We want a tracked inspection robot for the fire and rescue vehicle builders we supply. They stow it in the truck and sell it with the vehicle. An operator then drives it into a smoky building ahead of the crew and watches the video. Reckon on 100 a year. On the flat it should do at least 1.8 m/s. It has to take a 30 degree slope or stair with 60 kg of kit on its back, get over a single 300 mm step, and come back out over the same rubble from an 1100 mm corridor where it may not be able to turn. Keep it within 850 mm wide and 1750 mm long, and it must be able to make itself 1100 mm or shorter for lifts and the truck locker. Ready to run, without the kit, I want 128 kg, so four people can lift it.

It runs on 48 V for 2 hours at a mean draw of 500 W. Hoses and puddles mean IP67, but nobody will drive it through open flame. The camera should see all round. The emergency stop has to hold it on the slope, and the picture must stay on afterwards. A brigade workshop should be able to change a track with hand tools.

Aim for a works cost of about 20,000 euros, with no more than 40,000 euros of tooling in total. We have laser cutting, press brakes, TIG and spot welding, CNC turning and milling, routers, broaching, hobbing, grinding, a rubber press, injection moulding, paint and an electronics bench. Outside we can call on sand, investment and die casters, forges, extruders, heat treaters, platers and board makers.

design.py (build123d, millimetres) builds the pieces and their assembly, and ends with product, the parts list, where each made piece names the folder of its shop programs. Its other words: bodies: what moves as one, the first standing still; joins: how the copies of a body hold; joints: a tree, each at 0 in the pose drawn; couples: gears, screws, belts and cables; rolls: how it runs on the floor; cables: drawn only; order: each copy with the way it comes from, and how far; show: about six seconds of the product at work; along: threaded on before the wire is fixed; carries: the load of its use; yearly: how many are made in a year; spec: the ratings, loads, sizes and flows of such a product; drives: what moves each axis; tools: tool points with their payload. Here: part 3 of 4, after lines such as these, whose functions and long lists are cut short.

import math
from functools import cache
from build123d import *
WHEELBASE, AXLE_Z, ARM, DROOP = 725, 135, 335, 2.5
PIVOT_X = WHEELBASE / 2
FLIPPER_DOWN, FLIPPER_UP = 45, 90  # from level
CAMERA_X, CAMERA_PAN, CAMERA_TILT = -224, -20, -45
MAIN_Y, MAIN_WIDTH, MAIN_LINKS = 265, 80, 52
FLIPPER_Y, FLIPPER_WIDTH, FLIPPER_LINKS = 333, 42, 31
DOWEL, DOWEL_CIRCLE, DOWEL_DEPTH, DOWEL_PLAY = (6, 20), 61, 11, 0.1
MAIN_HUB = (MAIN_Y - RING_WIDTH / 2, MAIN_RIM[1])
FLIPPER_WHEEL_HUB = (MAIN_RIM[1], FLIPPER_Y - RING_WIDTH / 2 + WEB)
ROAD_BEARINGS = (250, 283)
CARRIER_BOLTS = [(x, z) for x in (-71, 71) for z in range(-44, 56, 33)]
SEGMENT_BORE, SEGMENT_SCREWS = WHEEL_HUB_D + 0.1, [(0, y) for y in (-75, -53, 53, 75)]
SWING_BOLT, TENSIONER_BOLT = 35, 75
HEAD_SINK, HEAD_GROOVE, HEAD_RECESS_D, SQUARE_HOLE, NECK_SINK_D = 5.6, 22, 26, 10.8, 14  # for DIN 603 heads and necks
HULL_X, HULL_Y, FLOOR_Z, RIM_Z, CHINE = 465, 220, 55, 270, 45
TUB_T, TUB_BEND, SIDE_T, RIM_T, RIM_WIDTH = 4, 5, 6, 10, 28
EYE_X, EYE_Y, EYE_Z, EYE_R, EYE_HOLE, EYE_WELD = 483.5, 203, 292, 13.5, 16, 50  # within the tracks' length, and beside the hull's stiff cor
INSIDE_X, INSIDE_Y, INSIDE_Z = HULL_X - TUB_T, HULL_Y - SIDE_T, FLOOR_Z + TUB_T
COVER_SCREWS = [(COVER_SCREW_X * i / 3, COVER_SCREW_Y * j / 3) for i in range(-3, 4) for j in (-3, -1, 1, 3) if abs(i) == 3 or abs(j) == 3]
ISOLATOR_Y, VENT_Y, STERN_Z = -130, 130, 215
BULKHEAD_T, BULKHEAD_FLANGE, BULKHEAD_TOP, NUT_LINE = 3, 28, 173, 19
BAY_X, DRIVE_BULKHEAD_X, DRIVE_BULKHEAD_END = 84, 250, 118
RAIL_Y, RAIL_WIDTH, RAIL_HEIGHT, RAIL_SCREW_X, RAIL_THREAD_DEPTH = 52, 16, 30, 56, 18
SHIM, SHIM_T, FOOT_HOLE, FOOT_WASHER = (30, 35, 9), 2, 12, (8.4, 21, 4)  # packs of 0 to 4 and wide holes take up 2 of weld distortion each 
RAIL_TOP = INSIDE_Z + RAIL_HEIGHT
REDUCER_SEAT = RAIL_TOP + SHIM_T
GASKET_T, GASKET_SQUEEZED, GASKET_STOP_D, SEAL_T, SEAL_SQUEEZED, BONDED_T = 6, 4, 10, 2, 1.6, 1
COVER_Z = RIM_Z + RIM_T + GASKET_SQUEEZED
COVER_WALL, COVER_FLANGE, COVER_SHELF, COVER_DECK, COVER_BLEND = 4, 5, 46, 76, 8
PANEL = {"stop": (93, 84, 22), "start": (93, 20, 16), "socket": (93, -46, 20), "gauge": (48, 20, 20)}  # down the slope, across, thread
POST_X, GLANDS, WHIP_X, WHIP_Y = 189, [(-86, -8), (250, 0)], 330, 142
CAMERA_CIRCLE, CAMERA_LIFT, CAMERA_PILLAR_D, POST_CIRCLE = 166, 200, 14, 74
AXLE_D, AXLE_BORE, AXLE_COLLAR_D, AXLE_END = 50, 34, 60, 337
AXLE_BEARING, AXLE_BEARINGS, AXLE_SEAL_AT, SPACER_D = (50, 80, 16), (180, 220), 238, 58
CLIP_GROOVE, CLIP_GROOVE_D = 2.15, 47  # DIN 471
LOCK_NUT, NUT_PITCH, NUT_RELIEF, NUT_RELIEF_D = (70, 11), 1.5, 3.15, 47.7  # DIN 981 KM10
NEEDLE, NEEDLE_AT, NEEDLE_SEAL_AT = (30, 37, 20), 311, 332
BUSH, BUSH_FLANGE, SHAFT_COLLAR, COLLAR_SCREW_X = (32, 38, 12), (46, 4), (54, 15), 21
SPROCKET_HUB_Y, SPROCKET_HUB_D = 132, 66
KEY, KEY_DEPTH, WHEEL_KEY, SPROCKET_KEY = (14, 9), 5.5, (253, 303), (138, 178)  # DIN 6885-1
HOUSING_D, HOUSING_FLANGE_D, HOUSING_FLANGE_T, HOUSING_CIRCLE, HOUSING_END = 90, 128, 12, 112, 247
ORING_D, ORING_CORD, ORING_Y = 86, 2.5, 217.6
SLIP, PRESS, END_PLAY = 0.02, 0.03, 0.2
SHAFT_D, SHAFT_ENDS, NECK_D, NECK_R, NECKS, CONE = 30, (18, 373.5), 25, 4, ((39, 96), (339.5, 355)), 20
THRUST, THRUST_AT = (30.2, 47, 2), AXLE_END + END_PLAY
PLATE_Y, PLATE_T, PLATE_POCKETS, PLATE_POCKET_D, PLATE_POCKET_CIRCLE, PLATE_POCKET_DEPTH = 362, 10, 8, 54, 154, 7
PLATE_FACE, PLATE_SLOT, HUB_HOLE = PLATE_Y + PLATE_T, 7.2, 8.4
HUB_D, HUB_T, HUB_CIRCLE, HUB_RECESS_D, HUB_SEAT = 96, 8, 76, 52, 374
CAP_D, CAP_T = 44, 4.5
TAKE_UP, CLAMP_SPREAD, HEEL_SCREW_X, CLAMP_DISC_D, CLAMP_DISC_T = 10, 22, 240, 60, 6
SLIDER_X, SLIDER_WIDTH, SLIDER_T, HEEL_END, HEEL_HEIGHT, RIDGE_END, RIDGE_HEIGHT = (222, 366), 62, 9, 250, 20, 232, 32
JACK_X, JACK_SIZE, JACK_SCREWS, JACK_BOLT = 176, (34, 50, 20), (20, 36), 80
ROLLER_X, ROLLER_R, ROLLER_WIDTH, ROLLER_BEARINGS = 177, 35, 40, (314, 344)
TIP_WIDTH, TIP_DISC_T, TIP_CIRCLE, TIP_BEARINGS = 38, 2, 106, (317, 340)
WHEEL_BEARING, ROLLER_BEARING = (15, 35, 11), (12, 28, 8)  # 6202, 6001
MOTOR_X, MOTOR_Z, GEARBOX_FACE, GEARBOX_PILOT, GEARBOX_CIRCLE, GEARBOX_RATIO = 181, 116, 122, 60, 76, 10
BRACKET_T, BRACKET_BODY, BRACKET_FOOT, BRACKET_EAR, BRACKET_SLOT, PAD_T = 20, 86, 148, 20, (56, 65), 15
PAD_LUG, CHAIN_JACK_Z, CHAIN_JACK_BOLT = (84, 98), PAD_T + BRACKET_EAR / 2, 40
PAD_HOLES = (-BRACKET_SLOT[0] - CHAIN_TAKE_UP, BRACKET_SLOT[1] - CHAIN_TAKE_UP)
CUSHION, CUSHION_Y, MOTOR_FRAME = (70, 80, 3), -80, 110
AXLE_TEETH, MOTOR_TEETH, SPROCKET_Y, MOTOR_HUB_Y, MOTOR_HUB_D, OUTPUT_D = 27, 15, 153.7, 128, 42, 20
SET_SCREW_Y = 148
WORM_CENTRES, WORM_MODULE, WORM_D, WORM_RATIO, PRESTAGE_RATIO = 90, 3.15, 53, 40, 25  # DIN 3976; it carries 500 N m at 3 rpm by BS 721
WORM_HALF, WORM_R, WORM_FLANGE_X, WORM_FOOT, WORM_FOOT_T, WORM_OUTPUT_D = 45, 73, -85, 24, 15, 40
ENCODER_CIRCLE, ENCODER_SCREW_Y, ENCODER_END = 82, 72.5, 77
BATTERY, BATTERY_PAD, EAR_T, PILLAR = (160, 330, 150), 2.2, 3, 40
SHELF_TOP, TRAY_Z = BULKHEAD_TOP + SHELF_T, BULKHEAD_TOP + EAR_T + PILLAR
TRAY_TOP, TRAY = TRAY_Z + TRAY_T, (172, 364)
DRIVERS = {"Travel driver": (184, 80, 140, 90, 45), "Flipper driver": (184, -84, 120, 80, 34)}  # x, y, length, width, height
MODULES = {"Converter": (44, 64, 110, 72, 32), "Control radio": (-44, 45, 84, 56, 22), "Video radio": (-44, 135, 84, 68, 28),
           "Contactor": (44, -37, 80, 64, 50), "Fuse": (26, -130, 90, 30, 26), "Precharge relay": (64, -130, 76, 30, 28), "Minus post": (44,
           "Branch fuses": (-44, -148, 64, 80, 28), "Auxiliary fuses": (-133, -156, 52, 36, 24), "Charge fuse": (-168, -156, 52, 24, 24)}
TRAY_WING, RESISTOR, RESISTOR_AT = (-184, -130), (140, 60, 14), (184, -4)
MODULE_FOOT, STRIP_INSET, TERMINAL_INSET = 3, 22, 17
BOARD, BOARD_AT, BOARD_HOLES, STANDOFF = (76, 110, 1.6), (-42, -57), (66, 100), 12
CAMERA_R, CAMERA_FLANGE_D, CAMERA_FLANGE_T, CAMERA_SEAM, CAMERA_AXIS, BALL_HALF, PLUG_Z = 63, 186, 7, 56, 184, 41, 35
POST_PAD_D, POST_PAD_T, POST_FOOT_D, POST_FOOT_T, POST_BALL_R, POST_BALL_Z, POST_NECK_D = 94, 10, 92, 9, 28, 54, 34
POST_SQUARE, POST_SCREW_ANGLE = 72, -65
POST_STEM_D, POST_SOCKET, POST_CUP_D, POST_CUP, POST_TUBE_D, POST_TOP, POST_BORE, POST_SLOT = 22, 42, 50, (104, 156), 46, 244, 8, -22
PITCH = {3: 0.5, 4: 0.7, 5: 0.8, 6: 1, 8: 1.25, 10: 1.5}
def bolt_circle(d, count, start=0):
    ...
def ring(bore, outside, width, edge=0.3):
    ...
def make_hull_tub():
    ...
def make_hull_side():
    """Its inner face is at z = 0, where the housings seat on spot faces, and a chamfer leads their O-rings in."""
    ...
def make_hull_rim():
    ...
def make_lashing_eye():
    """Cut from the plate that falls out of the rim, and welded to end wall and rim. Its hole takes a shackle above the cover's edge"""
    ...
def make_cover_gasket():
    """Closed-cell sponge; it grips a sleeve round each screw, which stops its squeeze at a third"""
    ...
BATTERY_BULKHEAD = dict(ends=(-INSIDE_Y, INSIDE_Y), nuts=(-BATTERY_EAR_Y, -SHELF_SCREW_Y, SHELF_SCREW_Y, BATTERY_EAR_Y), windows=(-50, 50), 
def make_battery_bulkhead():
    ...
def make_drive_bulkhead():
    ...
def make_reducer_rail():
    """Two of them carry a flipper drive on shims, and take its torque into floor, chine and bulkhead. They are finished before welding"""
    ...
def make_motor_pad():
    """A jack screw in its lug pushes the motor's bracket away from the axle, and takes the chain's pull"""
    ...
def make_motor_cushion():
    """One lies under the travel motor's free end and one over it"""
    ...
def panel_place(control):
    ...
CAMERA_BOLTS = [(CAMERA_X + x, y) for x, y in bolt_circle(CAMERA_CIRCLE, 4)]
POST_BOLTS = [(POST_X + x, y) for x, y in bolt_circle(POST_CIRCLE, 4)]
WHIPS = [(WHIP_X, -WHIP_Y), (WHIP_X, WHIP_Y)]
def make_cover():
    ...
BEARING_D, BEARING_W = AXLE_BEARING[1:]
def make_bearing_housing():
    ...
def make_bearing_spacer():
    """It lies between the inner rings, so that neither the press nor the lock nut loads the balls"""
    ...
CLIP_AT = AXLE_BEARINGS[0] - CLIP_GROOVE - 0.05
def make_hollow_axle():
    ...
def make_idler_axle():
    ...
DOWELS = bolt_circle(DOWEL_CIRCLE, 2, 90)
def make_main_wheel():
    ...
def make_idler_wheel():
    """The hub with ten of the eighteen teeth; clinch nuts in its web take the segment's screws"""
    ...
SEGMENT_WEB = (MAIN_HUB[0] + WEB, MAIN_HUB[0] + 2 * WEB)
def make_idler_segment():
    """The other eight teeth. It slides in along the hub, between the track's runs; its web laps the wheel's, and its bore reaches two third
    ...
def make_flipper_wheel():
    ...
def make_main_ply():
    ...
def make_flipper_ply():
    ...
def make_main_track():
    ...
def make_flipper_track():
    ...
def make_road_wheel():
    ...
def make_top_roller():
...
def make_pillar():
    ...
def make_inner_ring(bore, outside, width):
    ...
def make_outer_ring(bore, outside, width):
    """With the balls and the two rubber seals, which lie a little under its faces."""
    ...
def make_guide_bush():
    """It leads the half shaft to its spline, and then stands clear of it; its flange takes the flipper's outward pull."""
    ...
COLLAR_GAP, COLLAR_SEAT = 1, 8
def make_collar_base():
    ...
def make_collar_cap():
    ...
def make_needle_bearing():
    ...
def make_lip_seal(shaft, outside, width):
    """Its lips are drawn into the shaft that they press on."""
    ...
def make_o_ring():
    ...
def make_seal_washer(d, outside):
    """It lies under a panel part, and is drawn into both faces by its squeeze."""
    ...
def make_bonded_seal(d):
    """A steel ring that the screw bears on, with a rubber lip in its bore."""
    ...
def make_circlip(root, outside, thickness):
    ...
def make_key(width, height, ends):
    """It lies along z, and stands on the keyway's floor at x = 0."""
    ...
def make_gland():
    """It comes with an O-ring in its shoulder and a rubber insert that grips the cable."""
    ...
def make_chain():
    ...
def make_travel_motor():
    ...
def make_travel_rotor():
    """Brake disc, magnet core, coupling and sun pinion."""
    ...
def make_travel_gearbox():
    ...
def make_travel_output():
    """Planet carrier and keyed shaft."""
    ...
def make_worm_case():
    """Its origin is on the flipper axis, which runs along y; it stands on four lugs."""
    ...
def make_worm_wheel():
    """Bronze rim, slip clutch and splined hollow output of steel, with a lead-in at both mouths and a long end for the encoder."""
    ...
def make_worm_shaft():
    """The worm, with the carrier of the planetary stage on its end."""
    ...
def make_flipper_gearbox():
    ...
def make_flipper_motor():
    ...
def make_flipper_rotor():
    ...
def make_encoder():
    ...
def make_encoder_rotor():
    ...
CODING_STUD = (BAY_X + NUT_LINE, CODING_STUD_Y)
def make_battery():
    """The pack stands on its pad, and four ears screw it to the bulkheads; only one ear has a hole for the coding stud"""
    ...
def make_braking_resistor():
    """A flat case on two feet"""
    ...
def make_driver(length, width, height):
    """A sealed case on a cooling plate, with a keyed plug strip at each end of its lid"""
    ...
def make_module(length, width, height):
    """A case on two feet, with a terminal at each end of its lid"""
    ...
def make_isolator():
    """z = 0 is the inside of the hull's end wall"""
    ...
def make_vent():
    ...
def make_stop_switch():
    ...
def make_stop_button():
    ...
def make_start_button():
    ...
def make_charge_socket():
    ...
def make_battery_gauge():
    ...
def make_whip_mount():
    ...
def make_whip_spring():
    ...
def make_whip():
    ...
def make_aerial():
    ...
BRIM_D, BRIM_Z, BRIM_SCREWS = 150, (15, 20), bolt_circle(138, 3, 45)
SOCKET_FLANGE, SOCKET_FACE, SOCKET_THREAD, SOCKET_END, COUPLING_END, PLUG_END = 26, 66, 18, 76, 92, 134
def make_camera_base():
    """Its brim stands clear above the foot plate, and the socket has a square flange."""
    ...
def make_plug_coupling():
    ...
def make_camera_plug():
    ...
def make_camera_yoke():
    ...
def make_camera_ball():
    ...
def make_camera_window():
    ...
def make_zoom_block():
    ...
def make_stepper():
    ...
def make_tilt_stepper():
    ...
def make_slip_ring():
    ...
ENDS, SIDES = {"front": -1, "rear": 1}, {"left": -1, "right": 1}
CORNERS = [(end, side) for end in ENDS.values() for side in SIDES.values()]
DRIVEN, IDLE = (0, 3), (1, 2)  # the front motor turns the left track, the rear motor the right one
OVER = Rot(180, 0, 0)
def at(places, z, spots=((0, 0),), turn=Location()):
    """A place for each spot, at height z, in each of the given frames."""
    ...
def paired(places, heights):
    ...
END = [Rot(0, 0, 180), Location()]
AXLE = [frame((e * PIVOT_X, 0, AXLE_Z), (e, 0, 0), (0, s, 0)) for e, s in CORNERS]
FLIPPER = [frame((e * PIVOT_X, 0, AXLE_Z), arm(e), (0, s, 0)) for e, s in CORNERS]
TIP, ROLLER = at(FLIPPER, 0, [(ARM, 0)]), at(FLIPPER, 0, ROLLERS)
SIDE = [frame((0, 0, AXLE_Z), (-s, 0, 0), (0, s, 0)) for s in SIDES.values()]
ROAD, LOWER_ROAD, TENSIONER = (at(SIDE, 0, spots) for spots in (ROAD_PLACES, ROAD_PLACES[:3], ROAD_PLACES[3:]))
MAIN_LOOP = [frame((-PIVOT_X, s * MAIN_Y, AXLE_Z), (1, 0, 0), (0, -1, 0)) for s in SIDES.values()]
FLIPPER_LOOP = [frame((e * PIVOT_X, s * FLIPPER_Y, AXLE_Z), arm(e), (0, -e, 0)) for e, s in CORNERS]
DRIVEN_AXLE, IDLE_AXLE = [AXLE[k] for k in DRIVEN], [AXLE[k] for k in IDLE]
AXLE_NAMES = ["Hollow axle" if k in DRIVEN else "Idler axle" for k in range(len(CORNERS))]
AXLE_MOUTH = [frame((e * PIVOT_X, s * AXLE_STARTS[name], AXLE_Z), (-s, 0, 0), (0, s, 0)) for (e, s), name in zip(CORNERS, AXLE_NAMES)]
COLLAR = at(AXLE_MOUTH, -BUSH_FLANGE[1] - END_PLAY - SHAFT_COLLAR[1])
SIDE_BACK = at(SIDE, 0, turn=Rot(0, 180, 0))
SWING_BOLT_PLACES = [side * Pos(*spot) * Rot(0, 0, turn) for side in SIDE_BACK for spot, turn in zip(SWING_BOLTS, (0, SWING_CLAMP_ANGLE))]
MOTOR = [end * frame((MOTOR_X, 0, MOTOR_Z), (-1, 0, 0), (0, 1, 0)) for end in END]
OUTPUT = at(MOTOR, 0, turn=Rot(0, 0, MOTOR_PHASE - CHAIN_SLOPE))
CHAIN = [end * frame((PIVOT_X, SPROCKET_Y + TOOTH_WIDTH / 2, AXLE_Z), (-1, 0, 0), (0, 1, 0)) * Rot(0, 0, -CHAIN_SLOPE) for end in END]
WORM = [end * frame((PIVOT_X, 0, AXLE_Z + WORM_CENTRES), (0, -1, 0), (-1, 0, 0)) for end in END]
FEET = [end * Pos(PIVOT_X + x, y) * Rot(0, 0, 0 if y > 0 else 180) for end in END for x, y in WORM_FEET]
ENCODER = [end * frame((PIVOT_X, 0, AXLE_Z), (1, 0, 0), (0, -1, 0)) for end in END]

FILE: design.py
DECK = Pos(0, 0, COVER_Z + COVER_DECK)
CAMERA = DECK * Pos(CAMERA_X, 0, CAMERA_LIFT)
YOKE = CAMERA * Rot(0, 0, CAMERA_PAN)
BALL = YOKE * Pos(0, 0, CAMERA_AXIS) * Rot(0, -CAMERA_TILT, 0)
POST = DECK * Pos(POST_X, 0, POST_PAD_T)
WHIP = [Pos(x, y, COVER_Z + COVER_SHELF + SEAL_SQUEEZED) for x, y in WHIPS]
CONTROL = {control: Pos(0, 0, COVER_Z) * panel_place(control) * Pos(0, 0, SEAL_SQUEEZED) for control in PANEL}
ISOLATOR = Pos(INSIDE_X - SEAL_SQUEEZED, ISOLATOR_Y, STERN_Z) * Rot(0, 90, 0)
VENT = Pos(HULL_X + SEAL_SQUEEZED, VENT_Y, STERN_Z) * Rot(0, 90, 0)
GLAND = at([DECK], 0, GLANDS)
BRACKET_BOLTS = [(MOTOR_X + x, GEARBOX_FACE + BRACKET_T / 2) for x in PAD_HOLES]
PAD = at(END, INSIDE_Z, [(MOTOR_X, GEARBOX_FACE + BRACKET_T / 2)])
WORLD = [Location()]
UNDER = Pos(0, 0, -COVER_WALL) * OVER
UNDER_SEAL = Pos(0, 0, -SEAL_SQUEEZED) * UNDER


def copies(places, piece):
    return [place * piece for place in places]


def module(name):
    x, y, *size = MODULES[name]
    return Pos(x, y, TRAY_TOP) * make_module(*size)


def drivers(name):
    x, y, *size = DRIVERS[name]
    return copies(at(END, SHELF_TOP, [(x, y)]), make_driver(*size))


if __name__ == "__main__":
    assembly = Compound(children=[
        Location() * make_hull_tub(),  # Hull tub-1
        *copies(at(SIDE, INSIDE_Y, [(0, -AXLE_Z)]), make_hull_side()),  # Hull side
        Pos(0, 0, RIM_Z) * make_hull_rim(),  # Hull rim-1
        *copies(at(END, INSIDE_Z, [(BAY_X, 0)]), make_battery_bulkhead()),  # Battery bulkhead
        *copies(at(END, INSIDE_Z, [(DRIVE_BULKHEAD_X, 0)]), make_drive_bulkhead()),  # Drive bulkhead
        *copies(at(END, BULKHEAD_TOP - BULKHEAD_T, [(BAY_X + NUT_LINE, y) for y in BATTERY_BULKHEAD["nuts"]] + SHELF_SCREWS[2:], OVER), make_clinch_nut(5)),  # Clinch nut
        Pos(*CODING_STUD, BULKHEAD_TOP - BULKHEAD_T) * make_stud(5, 12),  # Coding stud-1
        *copies(at(END, INSIDE_Z, [(PIVOT_X, -RAIL_Y), (PIVOT_X, RAIL_Y)]), make_reducer_rail()),  # Reducer rail
        *copies(PAD, make_motor_pad()),  # Motor pad
        *copies(at(END, 0, [(0, -EYE_Y), (0, EYE_Y)]), make_lashing_eye()),  # Lashing eye

        *copies(AXLE, make_bearing_housing()),  # Bearing housing
        *copies(at(AXLE, ORING_Y), make_o_ring()),  # Housing O-ring
        *copies(at(AXLE, HULL_Y, bolt_circle(HOUSING_CIRCLE, 6)), make_bonded_seal(6)),  # Housing screw seal
        *copies(at(AXLE, HULL_Y + BONDED_T, bolt_circle(HOUSING_CIRCLE, 6)), make_cap_screw(6, 16)),  # Housing screw, thread lock
        *copies(paired(AXLE, AXLE_BEARINGS), make_outer_ring(*AXLE_BEARING)),  # Axle bearing outer ring
        *copies(paired(AXLE, AXLE_BEARINGS), make_inner_ring(*AXLE_BEARING)),  # Axle bearing inner ring
        *copies(at(AXLE, AXLE_SEAL_AT), make_lip_seal(AXLE_COLLAR_D, BEARING_D, 8)),  # Axle seal
        *copies(AXLE, make_bearing_spacer()),  # Bearing spacer
        *copies(DRIVEN_AXLE, make_hollow_axle()),  # Hollow axle
        *copies(IDLE_AXLE, make_idler_axle()),  # Idler axle
        *copies(AXLE_MOUTH, make_guide_bush()),  # Guide bush
        *copies(at(AXLE, NEEDLE_AT), make_needle_bearing()),  # Needle bearing
        *copies(at(AXLE, NEEDLE_SEAL_AT), make_lip_seal(SHAFT_D, NEEDLE[1], 4)),  # Shaft seal
        *copies(at(IDLE_AXLE, CLIP_AT + 0.1), make_circlip(CLIP_GROOVE_D, 57, 2)),  # Axle circlip
        *copies(at(AXLE, 0, [(AXLE_D / 2 - KEY_DEPTH, 0)]), make_key(*KEY, WHEEL_KEY)),  # Wheel key
        *copies(DRIVEN_AXLE, make_main_wheel()),  # Main wheel
        *copies(IDLE_AXLE, make_idler_wheel()),  # Idler wheel
        *copies(at(IDLE_AXLE, MAIN_HUB[0], SEGMENT_SCREWS, OVER), make_clinch_nut(6)),  # Segment clinch nut
        *copies(IDLE_AXLE, make_idler_segment()),  # Idler segment
        *copies(at(IDLE_AXLE, SEGMENT_WEB[1], SEGMENT_SCREWS), make_cap_screw(6, 16)),  # Segment screw, thread lock
        *copies(at(AXLE, MAIN_HUB[1] - DOWEL_DEPTH, DOWELS), make_pin(*DOWEL)),  # Wheel dowel
        *copies(AXLE, make_flipper_wheel()),  # Flipper wheel
        *copies(at(AXLE, FLIPPER_WHEEL_HUB[1]) + at(DRIVEN_AXLE, SPROCKET_HUB_Y, turn=OVER), make_lock_nut()),  # Axle nut, thread lock
        *copies(MAIN_LOOP, make_main_track()),  # Main track
        *copies(MAIN_LOOP, make_main_ply()),  # Main track ply

        *copies(at(SIDE_BACK, -CARRIER_FACE), make_carrier()),  # Carrier
        *copies(at(SIDE, CARRIER_FACE, CARRIER_BOLTS), make_cap_screw(6, 25)),  # Carrier screw, thread seal
        *copies(at(SIDE, INSIDE_Y, CARRIER_BOLTS, OVER), make_bonded_seal(6)),  # Carrier nut seal
        *copies(at(SIDE, INSIDE_Y - BONDED_T, CARRIER_BOLTS, OVER), make_nut(6, 5.2, 1.8)),  # Carrier nut
        *copies(at(SIDE_BACK, -SWING_FACE), make_tensioner_arm()),  # Tensioner arm
        *copies(at(SWING_BOLT_PLACES, -HULL_Y - HEAD_SINK), make_carriage_bolt(8, SWING_BOLT)),  # Tensioner arm bolt
        *copies(at(SWING_BOLT_PLACES, -SWING_FACE, turn=OVER), make_washer(8)),  # Tensioner arm washer
        *copies(at(SWING_BOLT_PLACES, -SWING_FACE - 1.6, turn=OVER), make_nut(8, 6.8, 2.4)),  # Tensioner arm nut
        *copies(TENSIONER, make_tensioner_sleeve()),  # Tensioner sleeve
        *copies(at(TENSIONER, CARRIER_FACE + HEAD_SINK, turn=OVER), make_carriage_bolt(10, TENSIONER_BOLT)),  # Tensioner bolt
        *copies(LOWER_ROAD, make_road_axle()),  # Road axle
        *copies(at(LOWER_ROAD, STUB_FACE, STUB_SCREWS), make_cap_screw(6, 16)),  # Road axle screw, thread lock
        *copies(LOWER_ROAD, make_road_wheel()),  # Road wheel
        *copies(TENSIONER, make_top_roller()),  # Top roller
        *copies(paired(ROAD, ROAD_BEARINGS), make_outer_ring(*WHEEL_BEARING)),  # Road bearing outer ring
        *copies(paired(ROAD, ROAD_BEARINGS), make_inner_ring(*WHEEL_BEARING)),  # Road bearing inner ring
        *copies(at(ROAD, ROAD_NUT_AT), make_washer(10)),  # Road wheel washer
        *copies(at(ROAD, ROAD_NUT_AT + 2), make_nut(10, 8.4, 3)),  # Road wheel nut

        *copies(MOTOR, make_travel_motor()),  # Travel motor
        *copies(MOTOR, make_travel_rotor()),  # Travel rotor
        *copies(MOTOR, make_travel_gearbox()),  # Travel gearbox
        *copies(OUTPUT, make_travel_output()),  # Travel gearbox output
        *copies(at(MOTOR, GEARBOX_FACE), make_motor_bracket()),  # Motor bracket
        *copies(at(MOTOR, GEARBOX_FACE + BRACKET_T - BRACKET_SINK, bolt_circle(GEARBOX_CIRCLE, 4, 45)), make_cap_screw(6, 25)),  # Gearbox screw, thread lock
        *copies(at(END, INSIDE_Z + PAD_T + BRACKET_EAR, BRACKET_BOLTS), make_washer(8)),  # Bracket washer
        *copies(at(END, INSIDE_Z + PAD_T + BRACKET_EAR + 1.6, BRACKET_BOLTS), make_cap_screw(8, 35)),  # Bracket screw, thread lock

        *copies(at(PAD, CHAIN_JACK_Z, [(BRACKET_FOOT / 2 + CHAIN_JACK_BOLT, 0)], Rot(0, 90, 0)), make_hex_bolt(8, CHAIN_JACK_BOLT)),  # Chain jack screw
        *copies(at(PAD, CHAIN_JACK_Z, [(PAD_LUG[1], 0)], Rot(0, 90, 0)), make_nut(8, 6.8)),  # Chain jack nut
        *copies(paired(at(END, 0, [(MOTOR_X, CUSHION_Y)]), (INSIDE_Z, BULKHEAD_TOP - CUSHION[2])), make_motor_cushion()),  # Motor cushion
        *copies(at(OUTPUT, 0, [(MOTOR_KEY_SEAT, 0)]), make_key(MOTOR_KEY, MOTOR_KEY, MOTOR_KEY_ENDS)),  # Motor key
        *copies(OUTPUT, make_motor_sprocket()),  # Motor sprocket
        *copies(at(OUTPUT, SET_SCREW_Y, [(-(OUTPUT_D - SLIP) / 2 - 10, 0)], Rot(0, -90, 0)), make_set_screw(5, 10)),  # Sprocket set screw, thread lock
        *copies(at(DRIVEN_AXLE, 0, [(AXLE_D / 2 - KEY_DEPTH, 0)]), make_key(*KEY, SPROCKET_KEY)),  # Sprocket key
        *copies(DRIVEN_AXLE, make_axle_sprocket()),  # Axle sprocket
        *copies(CHAIN, make_chain()),  # Chain

        *copies(at(END, AXLE_Z, [(PIVOT_X, 0)]), make_worm_case()),  # Worm reducer case
        *copies([FLIPPER[k] for k in DRIVEN], make_worm_wheel()),  # Worm wheel
        *copies(WORM, make_worm_shaft()),  # Worm shaft
        *copies(WORM, make_flipper_gearbox()),  # Flipper gearbox
        *copies(WORM, make_flipper_motor()),  # Flipper motor
        *copies(WORM, make_flipper_rotor()),  # Flipper rotor
        *copies(at(FEET, RAIL_TOP), make_shim_pack()),  # Reducer shim pack
        *copies(at(FEET, REDUCER_SEAT + WORM_FOOT_T), ring(*FOOT_WASHER)),  # Reducer washer
        *copies(at(FEET, REDUCER_SEAT + WORM_FOOT_T + FOOT_WASHER[2]), make_cap_screw(8, 35)),  # Reducer screw, thread lock
        *copies(ENCODER, make_encoder()),  # Flipper encoder
        *copies(ENCODER, make_encoder_rotor()),  # Flipper encoder rotor
        *copies(at(ENCODER, WORM_HALF + 3, bolt_circle(ENCODER_CIRCLE, 3, 30)), make_cap_screw(4, 10)),  # Encoder screw, thread lock
        *copies(at(ENCODER, ENCODER_SCREW_Y, [(0, WORM_OUTPUT_D / 2 + 5)], Rot(-90, 0, 0)), make_set_screw(4, 5)),  # Encoder set screw, thread lock

        *copies(FLIPPER, make_flipper_shaft()),  # Flipper shaft
        *copies(at(FLIPPER, THRUST_AT), ring(*THRUST, edge=0.1)),  # Thrust washer
        *copies(COLLAR, make_collar_base()),  # Shaft collar base
        *copies(COLLAR, make_collar_cap()),  # Shaft collar cap
        *copies(at(COLLAR, SHAFT_COLLAR[1] / 2, [(x, COLLAR_SEAT) for x in (-COLLAR_SCREW_X, COLLAR_SCREW_X)], Rot(-90, 0, 0)), make_cap_screw(6, 16)),  # Collar screw, thread lock
        *copies(FLIPPER, make_flipper_hub()),  # Flipper hub
        *copies(at(FLIPPER, HUB_SEAT), make_hub_cap()),  # Hub cap
        *copies(at(FLIPPER, HUB_SEAT + CAP_T), make_hex_bolt(10, 20)),  # Hub bolt, thread lock
        *copies(at(FLIPPER, PLATE_Y), make_flipper_plate()),  # Flipper plate
        *copies(at(FLIPPER, PLATE_Y, bolt_circle(HUB_CIRCLE, 6), OVER), make_cap_screw(8, 18)),  # Hub screw, thread lock
        *copies(at(FLIPPER, PLATE_Y, turn=OVER), make_tension_slider()),  # Tension slider
        *copies(at(FLIPPER, PLATE_FACE, HEEL_SCREWS), make_washer(6)),  # Heel washer
        *copies(at(FLIPPER, PLATE_FACE + 1.6, HEEL_SCREWS), make_button_screw(6, 25)),  # Heel screw, thread lock
        *copies(at(FLIPPER, PLATE_FACE, [(ARM, 0)]), make_clamp_disc()),  # Clamp disc
        *copies(at(FLIPPER, PLATE_FACE + CLAMP_DISC_T, CLAMP_SCREWS), make_button_screw(6, 25)),  # Clamp screw, thread lock
        *copies(at(TIP, PLATE_FACE + CLAMP_DISC_T), make_button_screw(8, 30)),  # Tip axle screw, thread lock
        *copies(at(FLIPPER, PLATE_Y, [(JACK_X, 0)], OVER), make_jack_block()),  # Jack block
        *copies(at(FLIPPER, PLATE_Y - JACK_SIZE[2], JACK_HOLES, OVER), make_cap_screw(5, 30)),  # Jack block screw, thread lock
        *copies(at(FLIPPER, PLATE_Y - JACK_SIZE[2] / 2, [(SLIDER_X[0] - JACK_BOLT, 0)], Rot(0, -90, 0) * Rot(0, 0, 30)), make_hex_bolt(8, JACK_BOLT)),  # Jack screw
        *copies(at(FLIPPER, PLATE_Y - JACK_SIZE[2] / 2, [(JACK_X + JACK_SIZE[0] / 2, 0)], Rot(0, 90, 0) * Rot(0, 0, 30)), make_nut(8, 6.8)),  # Jack nut
        *copies(TIP, make_tip_axle()),  # Tip axle
        *copies(TIP, make_tip_wheel()),  # Tip wheel
        *copies(paired(TIP, TIP_BEARINGS), make_outer_ring(*WHEEL_BEARING)),  # Tip bearing outer ring
        *copies(paired(TIP, TIP_BEARINGS), make_inner_ring(*WHEEL_BEARING)),  # Tip bearing inner ring
        *copies(at(TIP, TIP_GROOVE + 0.05), make_circlip(14.3, 18.7, 1)),  # Tip circlip
        *copies(at(TIP, TIP_FACES[0] - TIP_DISC_T), make_tip_disc()),  # Tip disc
        *copies(at(TIP, TIP_FACES[0] - TIP_DISC_T, bolt_circle(TIP_CIRCLE, 6), OVER), make_button_screw(5, 10)),  # Tip disc screw, thread lock
        *copies(ROLLER, make_roller_axle()),  # Roller axle
        *copies(at(ROLLER, PLATE_FACE), make_button_screw(8, 16)),  # Roller axle screw, thread lock
        *copies(ROLLER, make_flipper_roller()),  # Flipper roller
        *copies(paired(ROLLER, ROLLER_BEARINGS), make_outer_ring(*ROLLER_BEARING)),  # Roller bearing outer ring
        *copies(paired(ROLLER, ROLLER_BEARINGS), make_inner_ring(*ROLLER_BEARING)),  # Roller bearing inner ring
        *copies(at(ROLLER, ROLLER_GROOVE + 0.05), make_circlip(11.5, 15, 1)),  # Roller circlip
        *copies(FLIPPER_LOOP, make_flipper_track()),  # Flipper track
        *copies(FLIPPER_LOOP, make_flipper_ply()),  # Flipper track ply

        *copies(at(END, BULKHEAD_TOP), make_driver_shelf()),  # Driver shelf
        *copies(at(END, SHELF_TOP, SHELF_SCREWS), make_cap_screw(5, 12)),  # Shelf screw, thread lock
        *drivers("Travel driver"),  # Travel driver
        *drivers("Flipper driver"),  # Flipper driver
        *copies(at(END, SHELF_TOP, [RESISTOR_AT]), make_braking_resistor()),  # Braking resistor
        *copies(at(END, SHELF_TOP + MODULE_FOOT, DRIVER_SCREWS), make_cap_screw(4, 8)),  # Driver screw, thread lock
        Pos(0, 0, INSIDE_Z) * make_battery_pad(),  # Battery pad-1
        Pos(0, 0, INSIDE_Z + BATTERY_PAD) * make_battery(),  # Battery-1
        *copies(at(WORLD, BULKHEAD_TOP + EAR_T, PILLARS), make_pillar()),  # Tray pillar, thread lock
        Pos(0, 0, TRAY_Z) * make_electronics_tray(),  # Electronics tray-1
        *copies(at(WORLD, TRAY_TOP, PILLARS), make_cap_screw(5, 12)),  # Tray screw, thread lock
        module("Converter"),  # Converter-1
        module("Control radio"),  # Control radio-1
        module("Video radio"),  # Video radio-1
        module("Contactor"),  # Contactor-1
        module("Fuse"),  # Fuse-1
        module("Precharge relay"),  # Precharge relay-1
        module("Minus post"),  # Minus post-1
        module("Branch fuses"),  # Branch fuses-1
        module("Auxiliary fuses"),  # Auxiliary fuses-1
        module("Charge fuse"),  # Charge fuse-1
        *copies(at(WORLD, TRAY_TOP + MODULE_FOOT, MODULE_SCREWS), make_cap_screw(4, 8)),  # Module screw, thread lock
        *copies(at(WORLD, TRAY_Z, BOARD_SCREWS), make_standoff()),  # Board standoff
        Pos(*BOARD_AT, TRAY_Z + STANDOFF) * make_controller_board(),  # Controller board-1
        *copies(at(WORLD, TRAY_Z + STANDOFF + BOARD[2], BOARD_SCREWS), make_cap_screw(3, 8)),  # Board screw, thread lock
        ISOLATOR * make_isolator(),  # Isolator switch-1
        ISOLATOR * OVER * make_seal_washer(20, 26),  # Isolator seal-1
        ISOLATOR * Pos(0, 0, SEAL_SQUEEZED + TUB_T) * make_nut(20, 10),  # Isolator nut-1
        VENT * make_vent(),  # Vent-1
        VENT * make_seal_washer(12, 17),  # Vent seal-1
        VENT * Pos(0, 0, -SEAL_SQUEEZED - TUB_T) * OVER * make_nut(12, 6),  # Vent nut-1

        Pos(0, 0, COVER_Z - (GASKET_T + GASKET_SQUEEZED) / 2) * make_cover_gasket(),  # Cover gasket-1
        Pos(0, 0, COVER_Z) * make_cover(),  # Cover-1
        *copies(at(WORLD, RIM_Z + RIM_T, COVER_SCREWS), ring(6.4, GASKET_STOP_D, GASKET_SQUEEZED, edge=0.1)),  # Gasket stop
        *copies(at(WORLD, COVER_Z + COVER_FLANGE, COVER_SCREWS), make_bonded_seal(6)),  # Cover screw seal
        *copies(at(WORLD, COVER_Z + COVER_FLANGE + BONDED_T, COVER_SCREWS), make_button_screw(6, 20)),  # Cover screw, thread lock
        CONTROL["stop"] * make_stop_switch(),  # Emergency stop switch-1
        CONTROL["stop"] * make_stop_button(),  # Emergency stop button-1
        CONTROL["stop"] * make_seal_washer(22, 30),  # Stop switch seal-1
        CONTROL["stop"] * UNDER_SEAL * make_nut(22, 6),  # Stop switch nut-1
        CONTROL["start"] * make_start_button(),  # Start button-1
        CONTROL["start"] * make_seal_washer(16, 20),  # Start button seal-1
        CONTROL["start"] * UNDER_SEAL * make_nut(16, 8),  # Start button nut-1
        CONTROL["socket"] * make_charge_socket(),  # Charge socket-1
        CONTROL["gauge"] * make_battery_gauge(),  # Battery gauge-1
        *copies([CONTROL["socket"], CONTROL["gauge"]], make_seal_washer(20, 26)),  # Panel seal
        *copies([CONTROL[control] * UNDER_SEAL for control in ("socket", "gauge")], make_nut(20, 10)),  # Panel nut
        *copies(GLAND, make_gland()),  # Cable gland
        *copies(WHIP, make_whip_mount()),  # Antenna mount
        *copies(WHIP, make_whip_spring()),  # Antenna spring
        *copies(WHIP, make_whip()),  # Antenna whip
        *copies(WHIP, make_seal_washer(12, 24)),  # Antenna seal
        *copies([place * UNDER_SEAL for place in WHIP], make_nut(12, 6)),  # Antenna nut
        *copies([place * UNDER for place in GLAND], make_nut(12, 2.8)),  # Gland nut

        *copies(at([DECK], 0, CAMERA_BOLTS), make_camera_pillar()),  # Camera pillar
        *copies(at([DECK], 0, CAMERA_BOLTS, UNDER), make_bonded_seal(6)),  # Camera pillar seal
        *copies(at([DECK], -BONDED_T, CAMERA_BOLTS, UNDER), make_cap_screw(6, 16)),  # Camera pillar screw, thread lock
        *copies(at([DECK], CAMERA_LIFT + CAMERA_FLANGE_T, CAMERA_BOLTS), make_button_screw(6, 20)),  # Camera screw, thread lock
        CAMERA * make_camera_base(),  # Camera base-1
        *copies(at([CAMERA], BRIM_Z[1], BRIM_SCREWS), make_cap_screw(5, 20)),  # Camera brim screw
        CAMERA * Pos(0, 0, PLUG_Z) * Rot(0, 90, 0) * make_plug_coupling(),  # Camera plug coupling-1
        CAMERA * Pos(0, 0, PLUG_Z) * Rot(0, 90, 0) * make_camera_plug(),  # Camera plug-1
        CAMERA * Pos(-39, 0, 4) * make_stepper(),  # Camera pan motor-1
        CAMERA * make_slip_ring(),  # Camera slip ring-1
        YOKE * make_camera_yoke(),  # Camera yoke-1
        YOKE * Pos(0, 8, 79) * Rot(-90, 0, 0) * make_tilt_stepper(),  # Camera tilt motor-1
        BALL * Rot(90, 0, 0) * make_camera_ball(),  # Camera ball-1
        BALL * Rot(0, 90, 0) * make_camera_window(),  # Camera window-1
        BALL * Rot(0, 90, 0) * make_zoom_block(),  # Camera zoom block-1

        DECK * Pos(POST_X, 0, 0) * make_post_pad(),  # Post pad-1
        POST * make_post_foot(),  # Post foot-1
        POST * make_post_stem(),  # Post stem-1
        POST * make_post_tube(),  # Post tube-1
        POST * make_aerial(),  # Video aerial-1
        POST * Rot(0, 0, POST_SCREW_ANGLE) * Pos((POST_STEM_D - 0.1) / 2 + 16, 0, POST_BALL_Z) * Rot(0, 90, 0) * make_set_screw(6, 16),  # Post set screw-1
        *copies(at([DECK], POST_PAD_T + POST_FOOT_T, POST_BOLTS), make_button_screw(5, 35)),  # Post screw, thread seal
        *copies(at([DECK], 0, POST_BOLTS, UNDER), make_bonded_seal(5)),  # Post nut seal
        *copies(at([DECK], -BONDED_T, POST_BOLTS, UNDER), make_nut(5, 4.7, 1.5)),  # Post nut
    ])


# ---------------------------------------------------------------- the product

def of(piece, k=0, count=1):
    """The names of the k-th set of `count` copies of a piece."""
    return [f"{piece}-{k * count + n + 1}" for n in range(count)]


def one(piece, k=0):
    return f"{piece}-{k + 1}"


def each(k, *pieces):
    """The k-th set of several pieces; a piece is a name, or a name and its count in a set."""
    return [name for piece in pieces for name in (of(piece, k) if isinstance(piece, str) else of(piece[0], k, piece[1]))]


def point(place, x=0, y=0, z=0):
    return [round(v, 3) for v in (place * Pos(x, y, z)).position]


def way(place, x=0, y=0, z=0):
    return [round(v, 6) for v in (place * Pos(x, y, z)).position - place.position]


def made(name, material, finish, **more):
    return {name: {"folder": name.lower().replace(" ", "_"), "material": material, "finish": finish, **more}}


def standard(name, size, finish="stainless steel"):
    return {name: {"bought": size, "finish": finish}}


def unit(title, parts):
    """The parts of one bought unit, each as name: (grams, material, finish) and, if it has any, its threads."""
    return {name: {"bought": title, "grams": part[0], "material": part[1], "finish": part[2], **({"threads": part[3]} if len(part) > 3 else {})} for name, part in parts.items()}


def ball_bearing(size, outer, inner, *kinds):
    return unit(f"ball bearing {size}", {f"{kind} bearing {part} ring": (grams, "bearing steel 100Cr6", "steel") for kind in kinds for part, grams in (("outer", outer), ("inner", inner))})


def thread(d, start, end, male=False, pitch=None):
    return {"male": male, "d": d, "pitch": pitch or PITCH.get(d, 1.5), "from": list(start), "to": list(end)}


def neck(d, start, end):
    return [thread(d, (0, 0, start), (0, 0, end), male=True)]


def clip(name, title, grams):
    return {name: {"bought": title, "grams": grams, "material": "stainless spring steel 301", "finish": "blackened steel", "flexible": True}}


RED, WHITE, BLACK, GREY, RUBBER = "#e8202f paint", "#e9eeee paint", "black plastic", "dark grey paint", "black rubber"
SHEET, BAR, STEEL, ALU = "aluminium 5052-H32", "aluminium 6061-T6", "alloy steel 42CrMo4", "aluminium"

PIECES = {
    **made("Hull tub", SHEET, RED), **made("Hull side", SHEET, RED), **made("Hull rim", SHEET, RED), **made("Battery bulkhead", SHEET, RED),
    **made("Drive bulkhead", SHEET, RED), **made("Reducer rail", BAR, RED), **made("Motor pad", BAR, RED),
    **made("Cover", "aluminium A356", RED), **made("Cover gasket", "foam", "#b01820 rubber"),
    **made("Bearing housing", BAR, ALU), **made("Hollow axle", STEEL, "zinc steel"), **made("Main wheel", BAR, ALU), **made("Flipper wheel", BAR, "black paint"),
    **made("Main track", "rubber CR", RUBBER), **made("Flipper track", "rubber CR", RUBBER),
    **made("Carrier", BAR, RED), **made("Road axle", STEEL, "zinc steel"), **made("Road wheel", "acetal (POM)", BLACK),
    **made("Motor bracket", BAR, ALU), **made("Motor sprocket", "steel C45", "blackened steel"), **made("Axle sprocket", "steel C45", "blackened steel"),
    **made("Flipper shaft", STEEL, "steel"), **made("Flipper hub", "steel C45", RED), **made("Hub cap", "steel C45", RED), **made("Flipper plate", BAR, RED),
    **made("Tension slider", BAR, ALU), **made("Jack block", BAR, RED), **made("Clamp disc", BAR, "black paint"), **made("Tip axle", STEEL, "blackened steel"),
    **made("Tip wheel", BAR, ALU), **made("Tip disc", BAR, ALU), **made("Roller axle", STEEL, "zinc steel"), **made("Flipper roller", "acetal (POM)", BLACK),
    **made("Driver shelf", SHEET, ALU), **made("Electronics tray", SHEET, ALU), **made("Battery pad", "foam", "black foam"), **made("Controller board", "FR4", "green"),
    **made("Post pad", "acetal (POM)", BLACK), **made("Post foot", "acetal (POM)", "white plastic"), **made("Post stem", "PC", "white plastic"), **made("Post tube", "PC", "white plastic"),
    **made("Tensioner sleeve", STEEL, "zinc steel"), **made("Motor cushion", "foam", "black foam"), **made("Idler axle", STEEL, "zinc steel"), **made("Bearing spacer", BAR, ALU),
    **made("Tensioner arm", BAR, RED), **made("Idler wheel", BAR, ALU), **made("Idler segment", BAR, ALU), **made("Top roller", "acetal (POM)", BLACK),
    **made("Lashing eye", SHEET, RED), **made("Camera pillar", BAR, "black paint"),

    **standard("Housing screw, thread lock", "ISO4762 M6x16"), **standard("Carrier screw, thread seal", "ISO4762 M6x25"), **standard("Carrier nut", "ISO7040 M6"),
    **standard("Road axle screw, thread lock", "ISO4762 M6x16"), **standard("Road wheel washer", "ISO7089 M10"), **standard("Road wheel nut", "ISO7040 M10"),
    **standard("Gearbox screw, thread lock", "ISO4762 M6x25"), **standard("Bracket washer", "ISO7089 M8"), **standard("Bracket screw, thread lock", "ISO4762 M8x35"),
    **standard("Sprocket set screw, thread lock", "ISO4026 M5x10"), **standard("Reducer screw, thread lock", "ISO4762 M8x35"),
    **standard("Encoder screw, thread lock", "ISO4762 M4x10"), **standard("Encoder set screw, thread lock", "ISO4026 M4x5"),
    **standard("Hub bolt, thread lock", "ISO4017 M10x20"), **standard("Hub screw, thread lock", "ISO4762 M8x18"), **standard("Heel washer", "ISO7089 M6"),
    **standard("Heel screw, thread lock", "ISO7380 M6x25"), **standard("Clamp screw, thread lock", "ISO7380 M6x25"), **standard("Tip axle screw, thread lock", "ISO7380 M8x30"),
    **standard("Jack block screw, thread lock", "ISO4762 M5x30"), **standard("Jack screw", "ISO4017 M8x80"), **standard("Jack nut", "ISO4032 M8"),
    **standard("Chain jack screw", "ISO4017 M8x40"), **standard("Chain jack nut", "ISO4032 M8"), **standard("Collar screw, thread lock", "ISO4762 M6x16"),
    **standard("Tensioner arm washer", "ISO7089 M8"), **standard("Tensioner arm nut", "ISO7040 M8"),
    **standard("Segment clinch nut", "CLINCH M6"), **standard("Segment screw, thread lock", "ISO4762 M6x16"),
    **standard("Wheel dowel", "ISO2338 6x20"), **standard("Coding stud", "STUD M5x12"),
    **standard("Tip disc screw, thread lock", "ISO7380 M5x10"), **standard("Roller axle screw, thread lock", "ISO7380 M8x16"),
    **standard("Shelf screw, thread lock", "ISO4762 M5x12"), **standard("Tray screw, thread lock", "ISO4762 M5x12"), **standard("Driver screw, thread lock", "ISO4762 M4x8"),
    **standard("Module screw, thread lock", "ISO4762 M4x8"), **standard("Board screw, thread lock", "ISO4762 M3x8"), **standard("Board standoff", "STANDOFF M3x12"),
    **standard("Clinch nut", "CLINCH M5"), **standard("Cover screw, thread lock", "ISO7380 M6x20"), **standard("Camera screw, thread lock", "ISO7380 M6x20"),
    **standard("Camera pillar screw, thread lock", "ISO4762 M6x16"), **standard("Post screw, thread seal", "ISO7380 M5x35"), **standard("Post nut", "ISO7040 M5"), **standard("Post set screw", "ISO4026 M6x16", "blackened steel"),
    **standard("Isolator nut", "ISO4035 M20x1.5"), **standard("Panel nut", "ISO4035 M20x1.5"), **standard("Start button nut", "ISO4035 M16x1.5"),
    **standard("Vent nut", "ISO4035 M12x1.5"), **standard("Antenna nut", "ISO4035 M12x1.5"), **standard("Cable gland", "GLAND M12", "chrome"),
    **standard("Housing O-ring", "ORING 86x2.5", RUBBER),
    **ball_bearing("6202-2RS 15x35x11", 32, 13, "Road", "Tip"), **ball_bearing("6001-2RS 12x28x8", 15, 7, "Roller"), **ball_bearing("6010-2RS C3 50x80x16", 170, 90, "Axle"),
    **unit("drawn cup needle bearing HK3020 30x37x20", {"Needle bearing": (39, "bearing steel 100Cr6", "steel")}),
    **unit("double-lip shaft seal 60x80x8", {"Axle seal": (27, "rubber FKM", RUBBER)}),
    **unit("double-lip shaft seal 30x37x4", {"Shaft seal": (4, "rubber FKM", RUBBER)}),
    **unit("sealing washer 12x17x2", {"Vent seal": (0.3, "rubber EPDM", RUBBER)}),
    **unit("sealing washer 12x24x2", {"Antenna seal": (0.8, "rubber EPDM", RUBBER)}),
    **unit("sealing washer 16x20x2", {"Start button seal": (0.3, "rubber EPDM", RUBBER)}),
    **unit("sealing washer 20x26x2", {name: (0.5, "rubber EPDM", RUBBER) for name in ("Isolator seal", "Panel seal")}),
    **unit("sealing washer 22x30x2", {"Stop switch seal": (0.8, "rubber EPDM", RUBBER)}),
    **unit("bonded seal 6.7x11x1", {name: (0.4, "stainless steel 304", "stainless steel") for name in ("Housing screw seal", "Carrier nut seal", "Cover screw seal", "Camera pillar seal")}),
    **unit("bonded seal 5.7x10x1", {"Post nut seal": (0.3, "stainless steel 304", "stainless steel")}),
    **unit("spacer sleeve 6.4x10x4", {"Gasket stop": (1.5, "stainless steel 304", "stainless steel")}),
    **unit("slotted machine shims 30x35x2, a pack of leaves from 0.05 to 1 thick", {"Reducer shim pack": (14, "stainless steel 304", "stainless steel")}),
    **unit("thick washer DIN 7349 8.4x21x4", {"Reducer washer": (9, "stainless steel 304", "stainless steel")}),
    **unit("carriage bolt DIN 603 M10x75", {"Tensioner bolt": (56, "stainless steel 304", "stainless steel", neck(10, 26 - TENSIONER_BOLT, -TENSIONER_BOLT))}),
    **unit("carriage bolt DIN 603 M8x35", {"Tensioner arm bolt": (20, "stainless steel 304", "stainless steel", neck(8, 22 - SWING_BOLT, -SWING_BOLT))}),
    **unit("slotted lock nut DIN 981 KM10 M50x1.5", {"Axle nut, thread lock": (140, "steel C45", "zinc steel", [thread(AXLE_D, (0, 0, 0), (0, 0, LOCK_NUT[1]), pitch=NUT_PITCH)])}),
    **unit("flanged bronze bush 32x38x16", {"Guide bush": (62, "phosphor bronze", "bronze")}),
    **unit("two-piece clamp collar 30x54x15, tapped half", {
        "Shaft collar base": (28, BAR, ALU, [thread(6, (x, -COLLAR_GAP / 2, SHAFT_COLLAR[1] / 2), (x, -13, SHAFT_COLLAR[1] / 2)) for x in (-COLLAR_SCREW_X, COLLAR_SCREW_X)])}),
    **unit("two-piece clamp collar 30x54x15, plain half", {"Shaft collar cap": (25, BAR, ALU)}),
    **unit("bronze thrust washer 30x47x2", {"Thrust washer": (18, "phosphor bronze", "bronze")}),
    **clip("Axle circlip", "circlip DIN 471 50x2", 10),
    **clip("Tip circlip", "circlip DIN 471 15x1", 0.7), **clip("Roller circlip", "circlip DIN 471 12x1", 0.5),
    **unit("parallel key DIN 6885-1 14x9x50", {"Wheel key": (46, "steel C45", "steel")}),
    **unit("parallel key DIN 6885-1 14x9x40", {"Sprocket key": (37, "steel C45", "steel")}),
    **unit("parallel key DIN 6885-1 6x6x32", {"Motor key": (8.7, "steel C45", "steel")}),
    **unit("endless aramid cord ply 2214.5x72x1.5, wound on a steel drum to within 1 of that length, rubber-coated, with rubber spacer studs", {"Main track ply": (295, "fabric", RUBBER)}),
    **unit("endless aramid cord ply 1319x34x1.5, rubber-coated, with rubber spacer studs", {"Flipper track ply": (83, "fabric", RUBBER)}),
    **unit("roller chain ISO 606 08B-1, 50 links", {"Chain": (440, "steel C45", "blackened steel")}),
    **unit("hexagon pillar M5x40, male and female", {"Tray pillar, thread lock": (9, BAR, ALU, [*neck(5, 0, -8), thread(5, (0, 0, PILLAR), (0, 0, PILLAR - 12))])}),

    **unit("brushless servo motor 48 V 1000 W 3000 rpm with encoder, spring brake 10 N m and planetary gearbox 10:1", {
        "Travel motor": (2900, ALU, "black paint"), "Travel rotor": (1100, "steel", "steel"), "Travel gearbox output": (700, "steel", "steel"),
        "Travel gearbox": (1700, "steel", ALU, [thread(6, (x, y, GEARBOX_FACE), (x, y, GEARBOX_FACE - 15)) for x, y in bolt_circle(GEARBOX_CIRCLE, 4, 45)])}),
    **unit("brushless servo motor 48 V 400 W 3000 rpm with encoder, spring brake 1.3 N m, planetary stage 25:1, worm reducer 40:1 of 90 centres, slip clutch 600 N m "
           "and hollow output with spline JIS D 2001 28x26x1", {
        "Flipper motor": (1300, ALU, "black paint"), "Flipper rotor": (350, "steel", "steel"), "Flipper gearbox": (650, "steel", ALU),
        "Worm shaft": (1450, "steel", "steel"), "Worm wheel": (2950, "phosphor bronze", "bronze"),
        "Worm reducer case": (2900, ALU, "#3a5f8a paint", [thread(4, (x, -WORM_HALF, z), (x, 10 - WORM_HALF, z)) for x, z in bolt_circle(ENCODER_CIRCLE, 3, 30)])}),
    **unit("absolute hollow-shaft encoder, bore 40, 5 V, SSI", {
        "Flipper encoder": (130, ALU, GREY), "Flipper encoder rotor": (50, ALU, ALU, [thread(4, (0, 25, ENCODER_SCREW_Y), (0, 20, ENCODER_SCREW_Y))])}),
    **unit("lithium battery pack 48 V 30 Ah in a steel case, with protection board and thermistor", {"Battery": (10500, "steel", "#1f4f9a paint")}),
    **unit("brushless motor driver 48 V 30 A, 70 A peak, CAN, brake output, safe torque off, braking chopper", {"Travel driver": (600, ALU, GREY)}),
    **unit("brushless motor driver 48 V 12 A, 30 A peak, CAN, brake output, safe torque off", {"Flipper driver": (350, ALU, GREY)}),
    **unit("flat braking resistor 6.8 ohm in an aluminium case, 500 W for 10 s", {"Braking resistor": (260, ALU, ALU)}),
    **unit("DC converter 48 V to 24 V 5 A and 12 V 5 A, fused", {"Converter": (340, ALU, ALU)}),
    **unit("control radio 433 MHz 12 V 2 W, two antenna ports", {"Control radio": (110, ALU, GREY)}),
    **unit("video radio 12 V 10 W", {"Video radio": (190, ALU, GREY)}),
    **unit("sealed contactor 48 V 150 A, coil 12 V", {"Contactor": (300, "PA6-GF30 V0", BLACK)}),
    **unit("bolt-down fuse 100 A 58 V in its covered holder", {"Fuse": (90, "PA6-GF30 V0", BLACK)}),
    **unit("covered fuse block 58 V with five fuses, two of 50 A, two of 30 A and one of 5 A", {"Branch fuses": (150, "PA6-GF30 V0", BLACK)}),
    **unit("covered fuse block 58 V with three blade fuses of 10 A, 5 A and 1 A", {"Auxiliary fuses": (45, "PA6-GF30 V0", BLACK)}),
    **unit("fuse 20 A 58 V with an ideal blocking diode, in a covered holder", {"Charge fuse": (45, "PA6-GF30 V0", BLACK)}),
    **unit("precharge relay with 47 ohm 25 W resistor, coil 12 V", {"Precharge relay": (80, ALU, "gold")}),
    **unit("covered distribution post 150 A", {"Minus post": (70, "PA6-GF30 V0", BLACK)}),
    **unit("battery isolator switch 48 V 150 A IP67", {"Isolator switch": (130, "PA6-GF30 V0", BLACK, neck(20, 0, 16))}),
    **unit("membrane vent M12x1.5 IP67", {"Vent": (4, "PA6", BLACK, neck(12, 0, -12))}),
    **unit("emergency stop switch 22 mm IP67, 24 V 5 A, two normally closed contacts", {
        "Emergency stop switch": (45, "stainless steel 304", "chrome", neck(22, 0, -16)), "Emergency stop button": (10, "PA6", "#c8102e plastic")}),
    **unit("ring nut M22x1.5", {"Stop switch nut": (14, "stainless steel 304", "chrome", [thread(22, (0, 0, 0), (0, 0, 6))])}),
    **unit("gland lock nut M12x1.5", {"Gland nut": (3, "brass C360", "chrome", [thread(12, (0, 0, 0), (0, 0, 2.8))])}),
    **unit("lit push button 16 mm IP67, 12 V", {"Start button": (18, "stainless steel 304", "#a8d8c8 plastic", neck(16, 0, -15))}),
    **unit("charge socket 58 V 15 A with screw cap, IP67", {"Charge socket": (35, "PA6-GF30 V0", BLACK, neck(20, 0, -18))}),
    **unit("battery gauge 48 V IP67", {"Battery gauge": (25, "PC", BLACK, neck(20, 0, -22))}),
    **unit("whip antenna 433 MHz on a bulkhead mount", {
        "Antenna mount": (60, "stainless steel 304", "chrome", neck(12, 0, -14)), "Antenna spring": (30, "stainless steel 304", "black paint"),
        "Antenna whip": (45, "stainless steel 304", "chrome")}),
    **unit("sleeve dipole antenna element for the video radio", {"Video aerial": (35, "copper", "copper")}),
    **unit("keyed circular plug IP67 with a screw coupling", {
        "Camera plug": (12, "PA6", BLACK), "Camera plug coupling": (22, "brass C360", "chrome", [thread(SOCKET_THREAD, (0, 0, SOCKET_FACE), (0, 0, SOCKET_END + 1), pitch=1)])}),
    **unit("pan-tilt camera 24 V 30 W IP67, RS-485, geared stepper motors with encoders and slip ring", {
        "Camera base": (1100, ALU, WHITE, [thread(SOCKET_THREAD, (SOCKET_FACE, 0, PLUG_Z), (SOCKET_END, 0, PLUG_Z), male=True, pitch=1)]),
        "Camera brim screw": (4, "stainless steel 304", "blackened steel"), "Camera pan motor": (130, "steel", "steel"), "Camera slip ring": (40, "PA6", BLACK),
        "Camera yoke": (1050, ALU, WHITE), "Camera tilt motor": (120, "steel", "steel"), "Camera ball": (480, ALU, WHITE),
        "Camera window": (15, "glass", "#101418 plastic"), "Camera zoom block": (260, "PC", BLACK)}),
}
PIECES["Camera yoke"]["inside"] = "black paint"  # its hollow faces lie before the window, and must not glare

CORNER_NAMES = [f"{end} {side}" for end in ENDS for side in SIDES]
ACROSS = [0, 1, 0]
bodies, joints, couples, joins, drives = {"chassis": ["Hull tub-1"]}, [], [], [], []


def hinge(name, on, place, members, axis=ACROSS, z=0, body=None, **more):
    bodies[body or name] = members
    joints.append({"name": name, "type": "hinge", "on": on, "moves": body or name, "at": point(place, z=z), "axis": axis, **more})


def belt(follows, drive, follower, driver, band):
    couples.append({"follows": follows, "drive": drive, "between": [follower, driver], "belt": band})


def gearing(follows, drive, ratio, follower, driver):
    couples.append({"follows": follows, "drive": drive, "ratio": ratio, "between": [follower, driver], "unit": True})


def join(kind, host, *guests):
    joins.extend([guest, host, kind] for guest in guests)


# Travel: gearmotor, chain, driven axle, main track, idle axle. Flipper tracks run off the same axles.
TRACK = [f"{side} track" for side in SIDES]
AXLE_JOINT = [TRACK[DRIVEN.index(k)] if k in DRIVEN else f"{name} idler" for k, name in enumerate(CORNER_NAMES)]
AXLES = [one(name, k // 2) for k, name in enumerate(AXLE_NAMES)]
END_WHEELS = [one("Main wheel" if k in DRIVEN else "Idler wheel", k // 2) for k in range(len(CORNERS))]

for k, name in enumerate(CORNER_NAMES):
    pressed = each(k, ("Axle bearing inner ring", 2), "Needle bearing", "Shaft seal", "Guide bush")
    members = [AXLES[k], *pressed, END_WHEELS[k], *each(k, "Bearing spacer", "Flipper wheel", "Wheel key", ("Wheel dowel", 2), "Axle nut, thread lock")]
    if k in DRIVEN:
        members += each(k // 2, "Axle sprocket", "Sprocket key") + of("Axle nut, thread lock", 4 + k // 2)
    else:
        members += each(k // 2, "Idler segment", ("Segment clinch nut", 4), ("Segment screw, thread lock", 4), "Axle circlip")
        join("snap", AXLES[k], members[-1])
        join("press", END_WHEELS[k], *of("Segment clinch nut", k // 2, 4))
    hinge(AXLE_JOINT[k], "chassis", AXLE[k], members, z=MAIN_Y, body=f"{name} axle")
    join("press", one("Bearing housing", k), *each(k, ("Axle bearing outer ring", 2), "Axle seal"))
    join("press", AXLES[k], *pressed)
    join("press", END_WHEELS[k], *of("Wheel dowel", k, 2))
ROAD_WHEELS = [name for n in range(2) for name in each(n, ("Road wheel", 3), "Top roller")]
for n, side in enumerate(SIDES):
    wheel, idler = END_WHEELS[DRIVEN[n]], (DRIVEN[n] + 2) % 4
    hinge(f"{side} gearbox", "chassis", MOTOR[n], each(n, "Travel gearbox output", "Motor key", "Motor sprocket", "Sprocket set screw, thread lock"), z=GEARBOX_FACE)
    hinge(f"{side} rotor", "chassis", MOTOR[n], of("Travel rotor", n), z=-50)
    belt(f"{side} gearbox", TRACK[n], one("Motor sprocket", n), one("Axle sprocket", n), one("Chain", n))
    gearing(f"{side} rotor", f"{side} gearbox", GEARBOX_RATIO, one("Travel rotor", n), one("Travel gearbox output", n))
    for part in (END_WHEELS[idler], one("Idler segment", idler // 2)):  # the track lies on both parts of the split wheel
        belt(AXLE_JOINT[idler], TRACK[n], part, wheel, one("Main track", n))
    join("overmould", one("Main track ply", n), one("Main track", n))
    drives.append({"joint": TRACK[n], "by": each(n, "Travel motor", "Travel rotor"), "rated": 52, "peak": 150, "speed": 1000, "brake": True})
    for i in range(4 * n, 4 * n + 4):  # the fourth is the top roller; its arm is set once and clamped, and is no joint here
        name = f"{side} road wheel {i % 4 + 1}"
        hinge(name, "chassis", ROAD[i], [ROAD_WHEELS[i], *of("Road bearing outer ring", i, 2)], z=MAIN_Y)
        belt(name, TRACK[n], ROAD_WHEELS[i], wheel, one("Main track", n))
        join("press", ROAD_WHEELS[i], *of("Road bearing outer ring", i, 2))

# Flippers: positive is up. The worm wheel turns both half shafts of a pair; each rests only in its spline and in one needle bearing 290 away.
# The tension sliders, like the motor brackets, are set once and clamped, and are no joints here
FLIPPER_SET = ["Flipper shaft", "Thrust washer", "Shaft collar base", "Shaft collar cap", ("Collar screw, thread lock", 2),
               "Flipper hub", "Hub cap", "Hub bolt, thread lock", "Flipper plate", ("Hub screw, thread lock", 6),
               "Tension slider", ("Heel washer", 2), ("Heel screw, thread lock", 2), "Clamp disc", ("Clamp screw, thread lock", 2), "Tip axle screw, thread lock",
               "Jack block", ("Jack block screw, thread lock", 4), "Jack screw", "Jack nut", "Tip axle", ("Tip bearing inner ring", 2), "Tip circlip", ("Roller axle", 2),
               ("Roller axle screw, thread lock", 2), ("Roller bearing inner ring", 4), ("Roller circlip", 2), "Flipper track", "Flipper track ply"]
for n, (end, e) in enumerate(ENDS.items()):
    pair = f"{end} flippers"
    members = each(2 * n, *FLIPPER_SET) + each(2 * n + 1, *FLIPPER_SET) + each(n, "Worm wheel", "Flipper encoder rotor", "Encoder set screw, thread lock")
    hinge(pair, "chassis", AXLE[2 * n], members, axis=[0, -e, 0], range=[DROOP - FLIPPER_DOWN, DROOP + FLIPPER_UP])
    hinge(f"{end} worm", "chassis", WORM[n], of("Worm shaft", n), axis=[e, 0, 0])
    hinge(f"{end} flipper rotor", "chassis", WORM[n], of("Flipper rotor", n), axis=[e, 0, 0], z=190)
    gearing(f"{end} worm", pair, WORM_RATIO, one("Worm shaft", n), one("Worm wheel", n))
    gearing(f"{end} flipper rotor", f"{end} worm", PRESTAGE_RATIO, one("Flipper rotor", n), one("Worm shaft", n))
    drives.append({"joint": pair, "by": each(n, "Flipper motor", "Flipper rotor"), "rated": 500, "peak": 600, "speed": 18, "brake": True})
    for k in (2 * n, 2 * n + 1):
        name = f"{CORNER_NAMES[k]} tip wheel"
        hinge(name, pair, TIP[k], each(k, "Tip wheel", "Tip disc", ("Tip disc screw, thread lock", 6), ("Tip bearing outer ring", 2)), z=FLIPPER_Y)
        belt(name, AXLE_JOINT[k], one("Tip wheel", k), one("Flipper wheel", k), one("Flipper track", k))
        join("press", one("Tip wheel", k), *of("Tip bearing outer ring", k, 2))
        join("overmould", one("Flipper track ply", k), one("Flipper track", k))
        join("snap", one("Tip axle", k), one("Tip circlip", k))
        join("clamp", one("Flipper shaft", k), *each(k, "Shaft collar base", "Shaft collar cap"))
        for i in (2 * k, 2 * k + 1):
            name = f"{CORNER_NAMES[k]} roller {i % 2 + 1}"
            hinge(name, pair, ROLLER[i], each(i, "Flipper roller", ("Roller bearing outer ring", 2)), z=FLIPPER_Y)
            belt(name, AXLE_JOINT[k], one("Flipper roller", i), one("Flipper wheel", k), one("Flipper track", k))
            join("press", one("Flipper roller", i), *of("Roller bearing outer ring", i, 2))
            join("snap", one("Roller axle", i), one("Roller circlip", i))

hinge("camera pan", "chassis", CAMERA, each(0, "Camera yoke", "Camera tilt motor"), axis=[0, 0, 1], z=CAMERA_SEAM)
hinge("camera tilt", "camera pan", BALL, each(0, "Camera ball", "Camera window", "Camera zoom block"), axis=way(YOKE, y=-1), range=[-90 - CAMERA_TILT, 90 - CAMERA_TILT])
drives += [{"joint": "camera pan", "by": each(0, "Camera pan motor", "Camera yoke"), "rated": 0.5, "peak": 0.8, "speed": 40},
           {"joint": "camera tilt", "by": each(0, "Camera tilt motor", "Camera ball"), "rated": 0.4, "peak": 0.6, "speed": 30}]

# The hull is TIG welded, with tight seams along the sides and the rim.
join("weld", "Hull tub-1", "Hull rim-1", *each(0, ("Hull side", 2), ("Battery bulkhead", 2), ("Drive bulkhead", 2), ("Reducer rail", 4), ("Motor pad", 2), ("Lashing eye", 4)))
join("weld", "Hull rim-1", *of("Lashing eye", 0, 4))
for n in range(2):
    join("weld", one("Hull side", n), "Hull rim-1", *of("Battery bulkhead", 0, 2), one("Drive bulkhead", 1 - n))
    join("weld", one("Drive bulkhead", n), *of("Reducer rail", n, 2))
    join("glue", one("Driver shelf", n), one("Motor cushion", 2 * n + 1))
    join("press", one("Battery bulkhead", n), *of("Clinch nut", n, 6)[:4])
    join("press", one("Drive bulkhead", n), *of("Clinch nut", n, 6)[4:])
join("press", "Battery bulkhead-2", "Coding stud-1")
join("press", "Electronics tray-1", *of("Board standoff", 0, 4))
join("glue", "Hull tub-1", "Battery pad-1", *of("Motor cushion", 0, 4)[::2])
join("glue", "Post stem-1", "Post tube-1", "Video aerial-1")

# ---- Order of assembly
ABOVE, BELOW = [0, 0, 1], [0, 0, -1]


def put(names, direction=None, travel=None):
    return {"put": names, **({"from": direction, "travel": travel} if direction else {})}


def reach_in(names, *moves):
    """Lowered into the hull, and then moved to its place; the moves are listed from its place outward."""
    return {"put": names, "path": [*moves, [0, 0, 260]]}


def group(name, *steps):
    return {"group": name, "steps": list(steps)}


def bearing(kind, i):
    return each(i, f"{kind} bearing outer ring", f"{kind} bearing inner ring")


def track_steps(piece, k):
    """The rubber is press-cured round the ply ("poured"). The endless track is hung slack on one wheel, and its horns are lifted over the others ("wound")."""
    name = one(piece, k).lower()
    return [group(name, put(of(f"{piece} ply", k)), {"put": of(piece, k), "in_place": "poured"}), {"put": [f"@{name}"], "in_place": "wound"}]
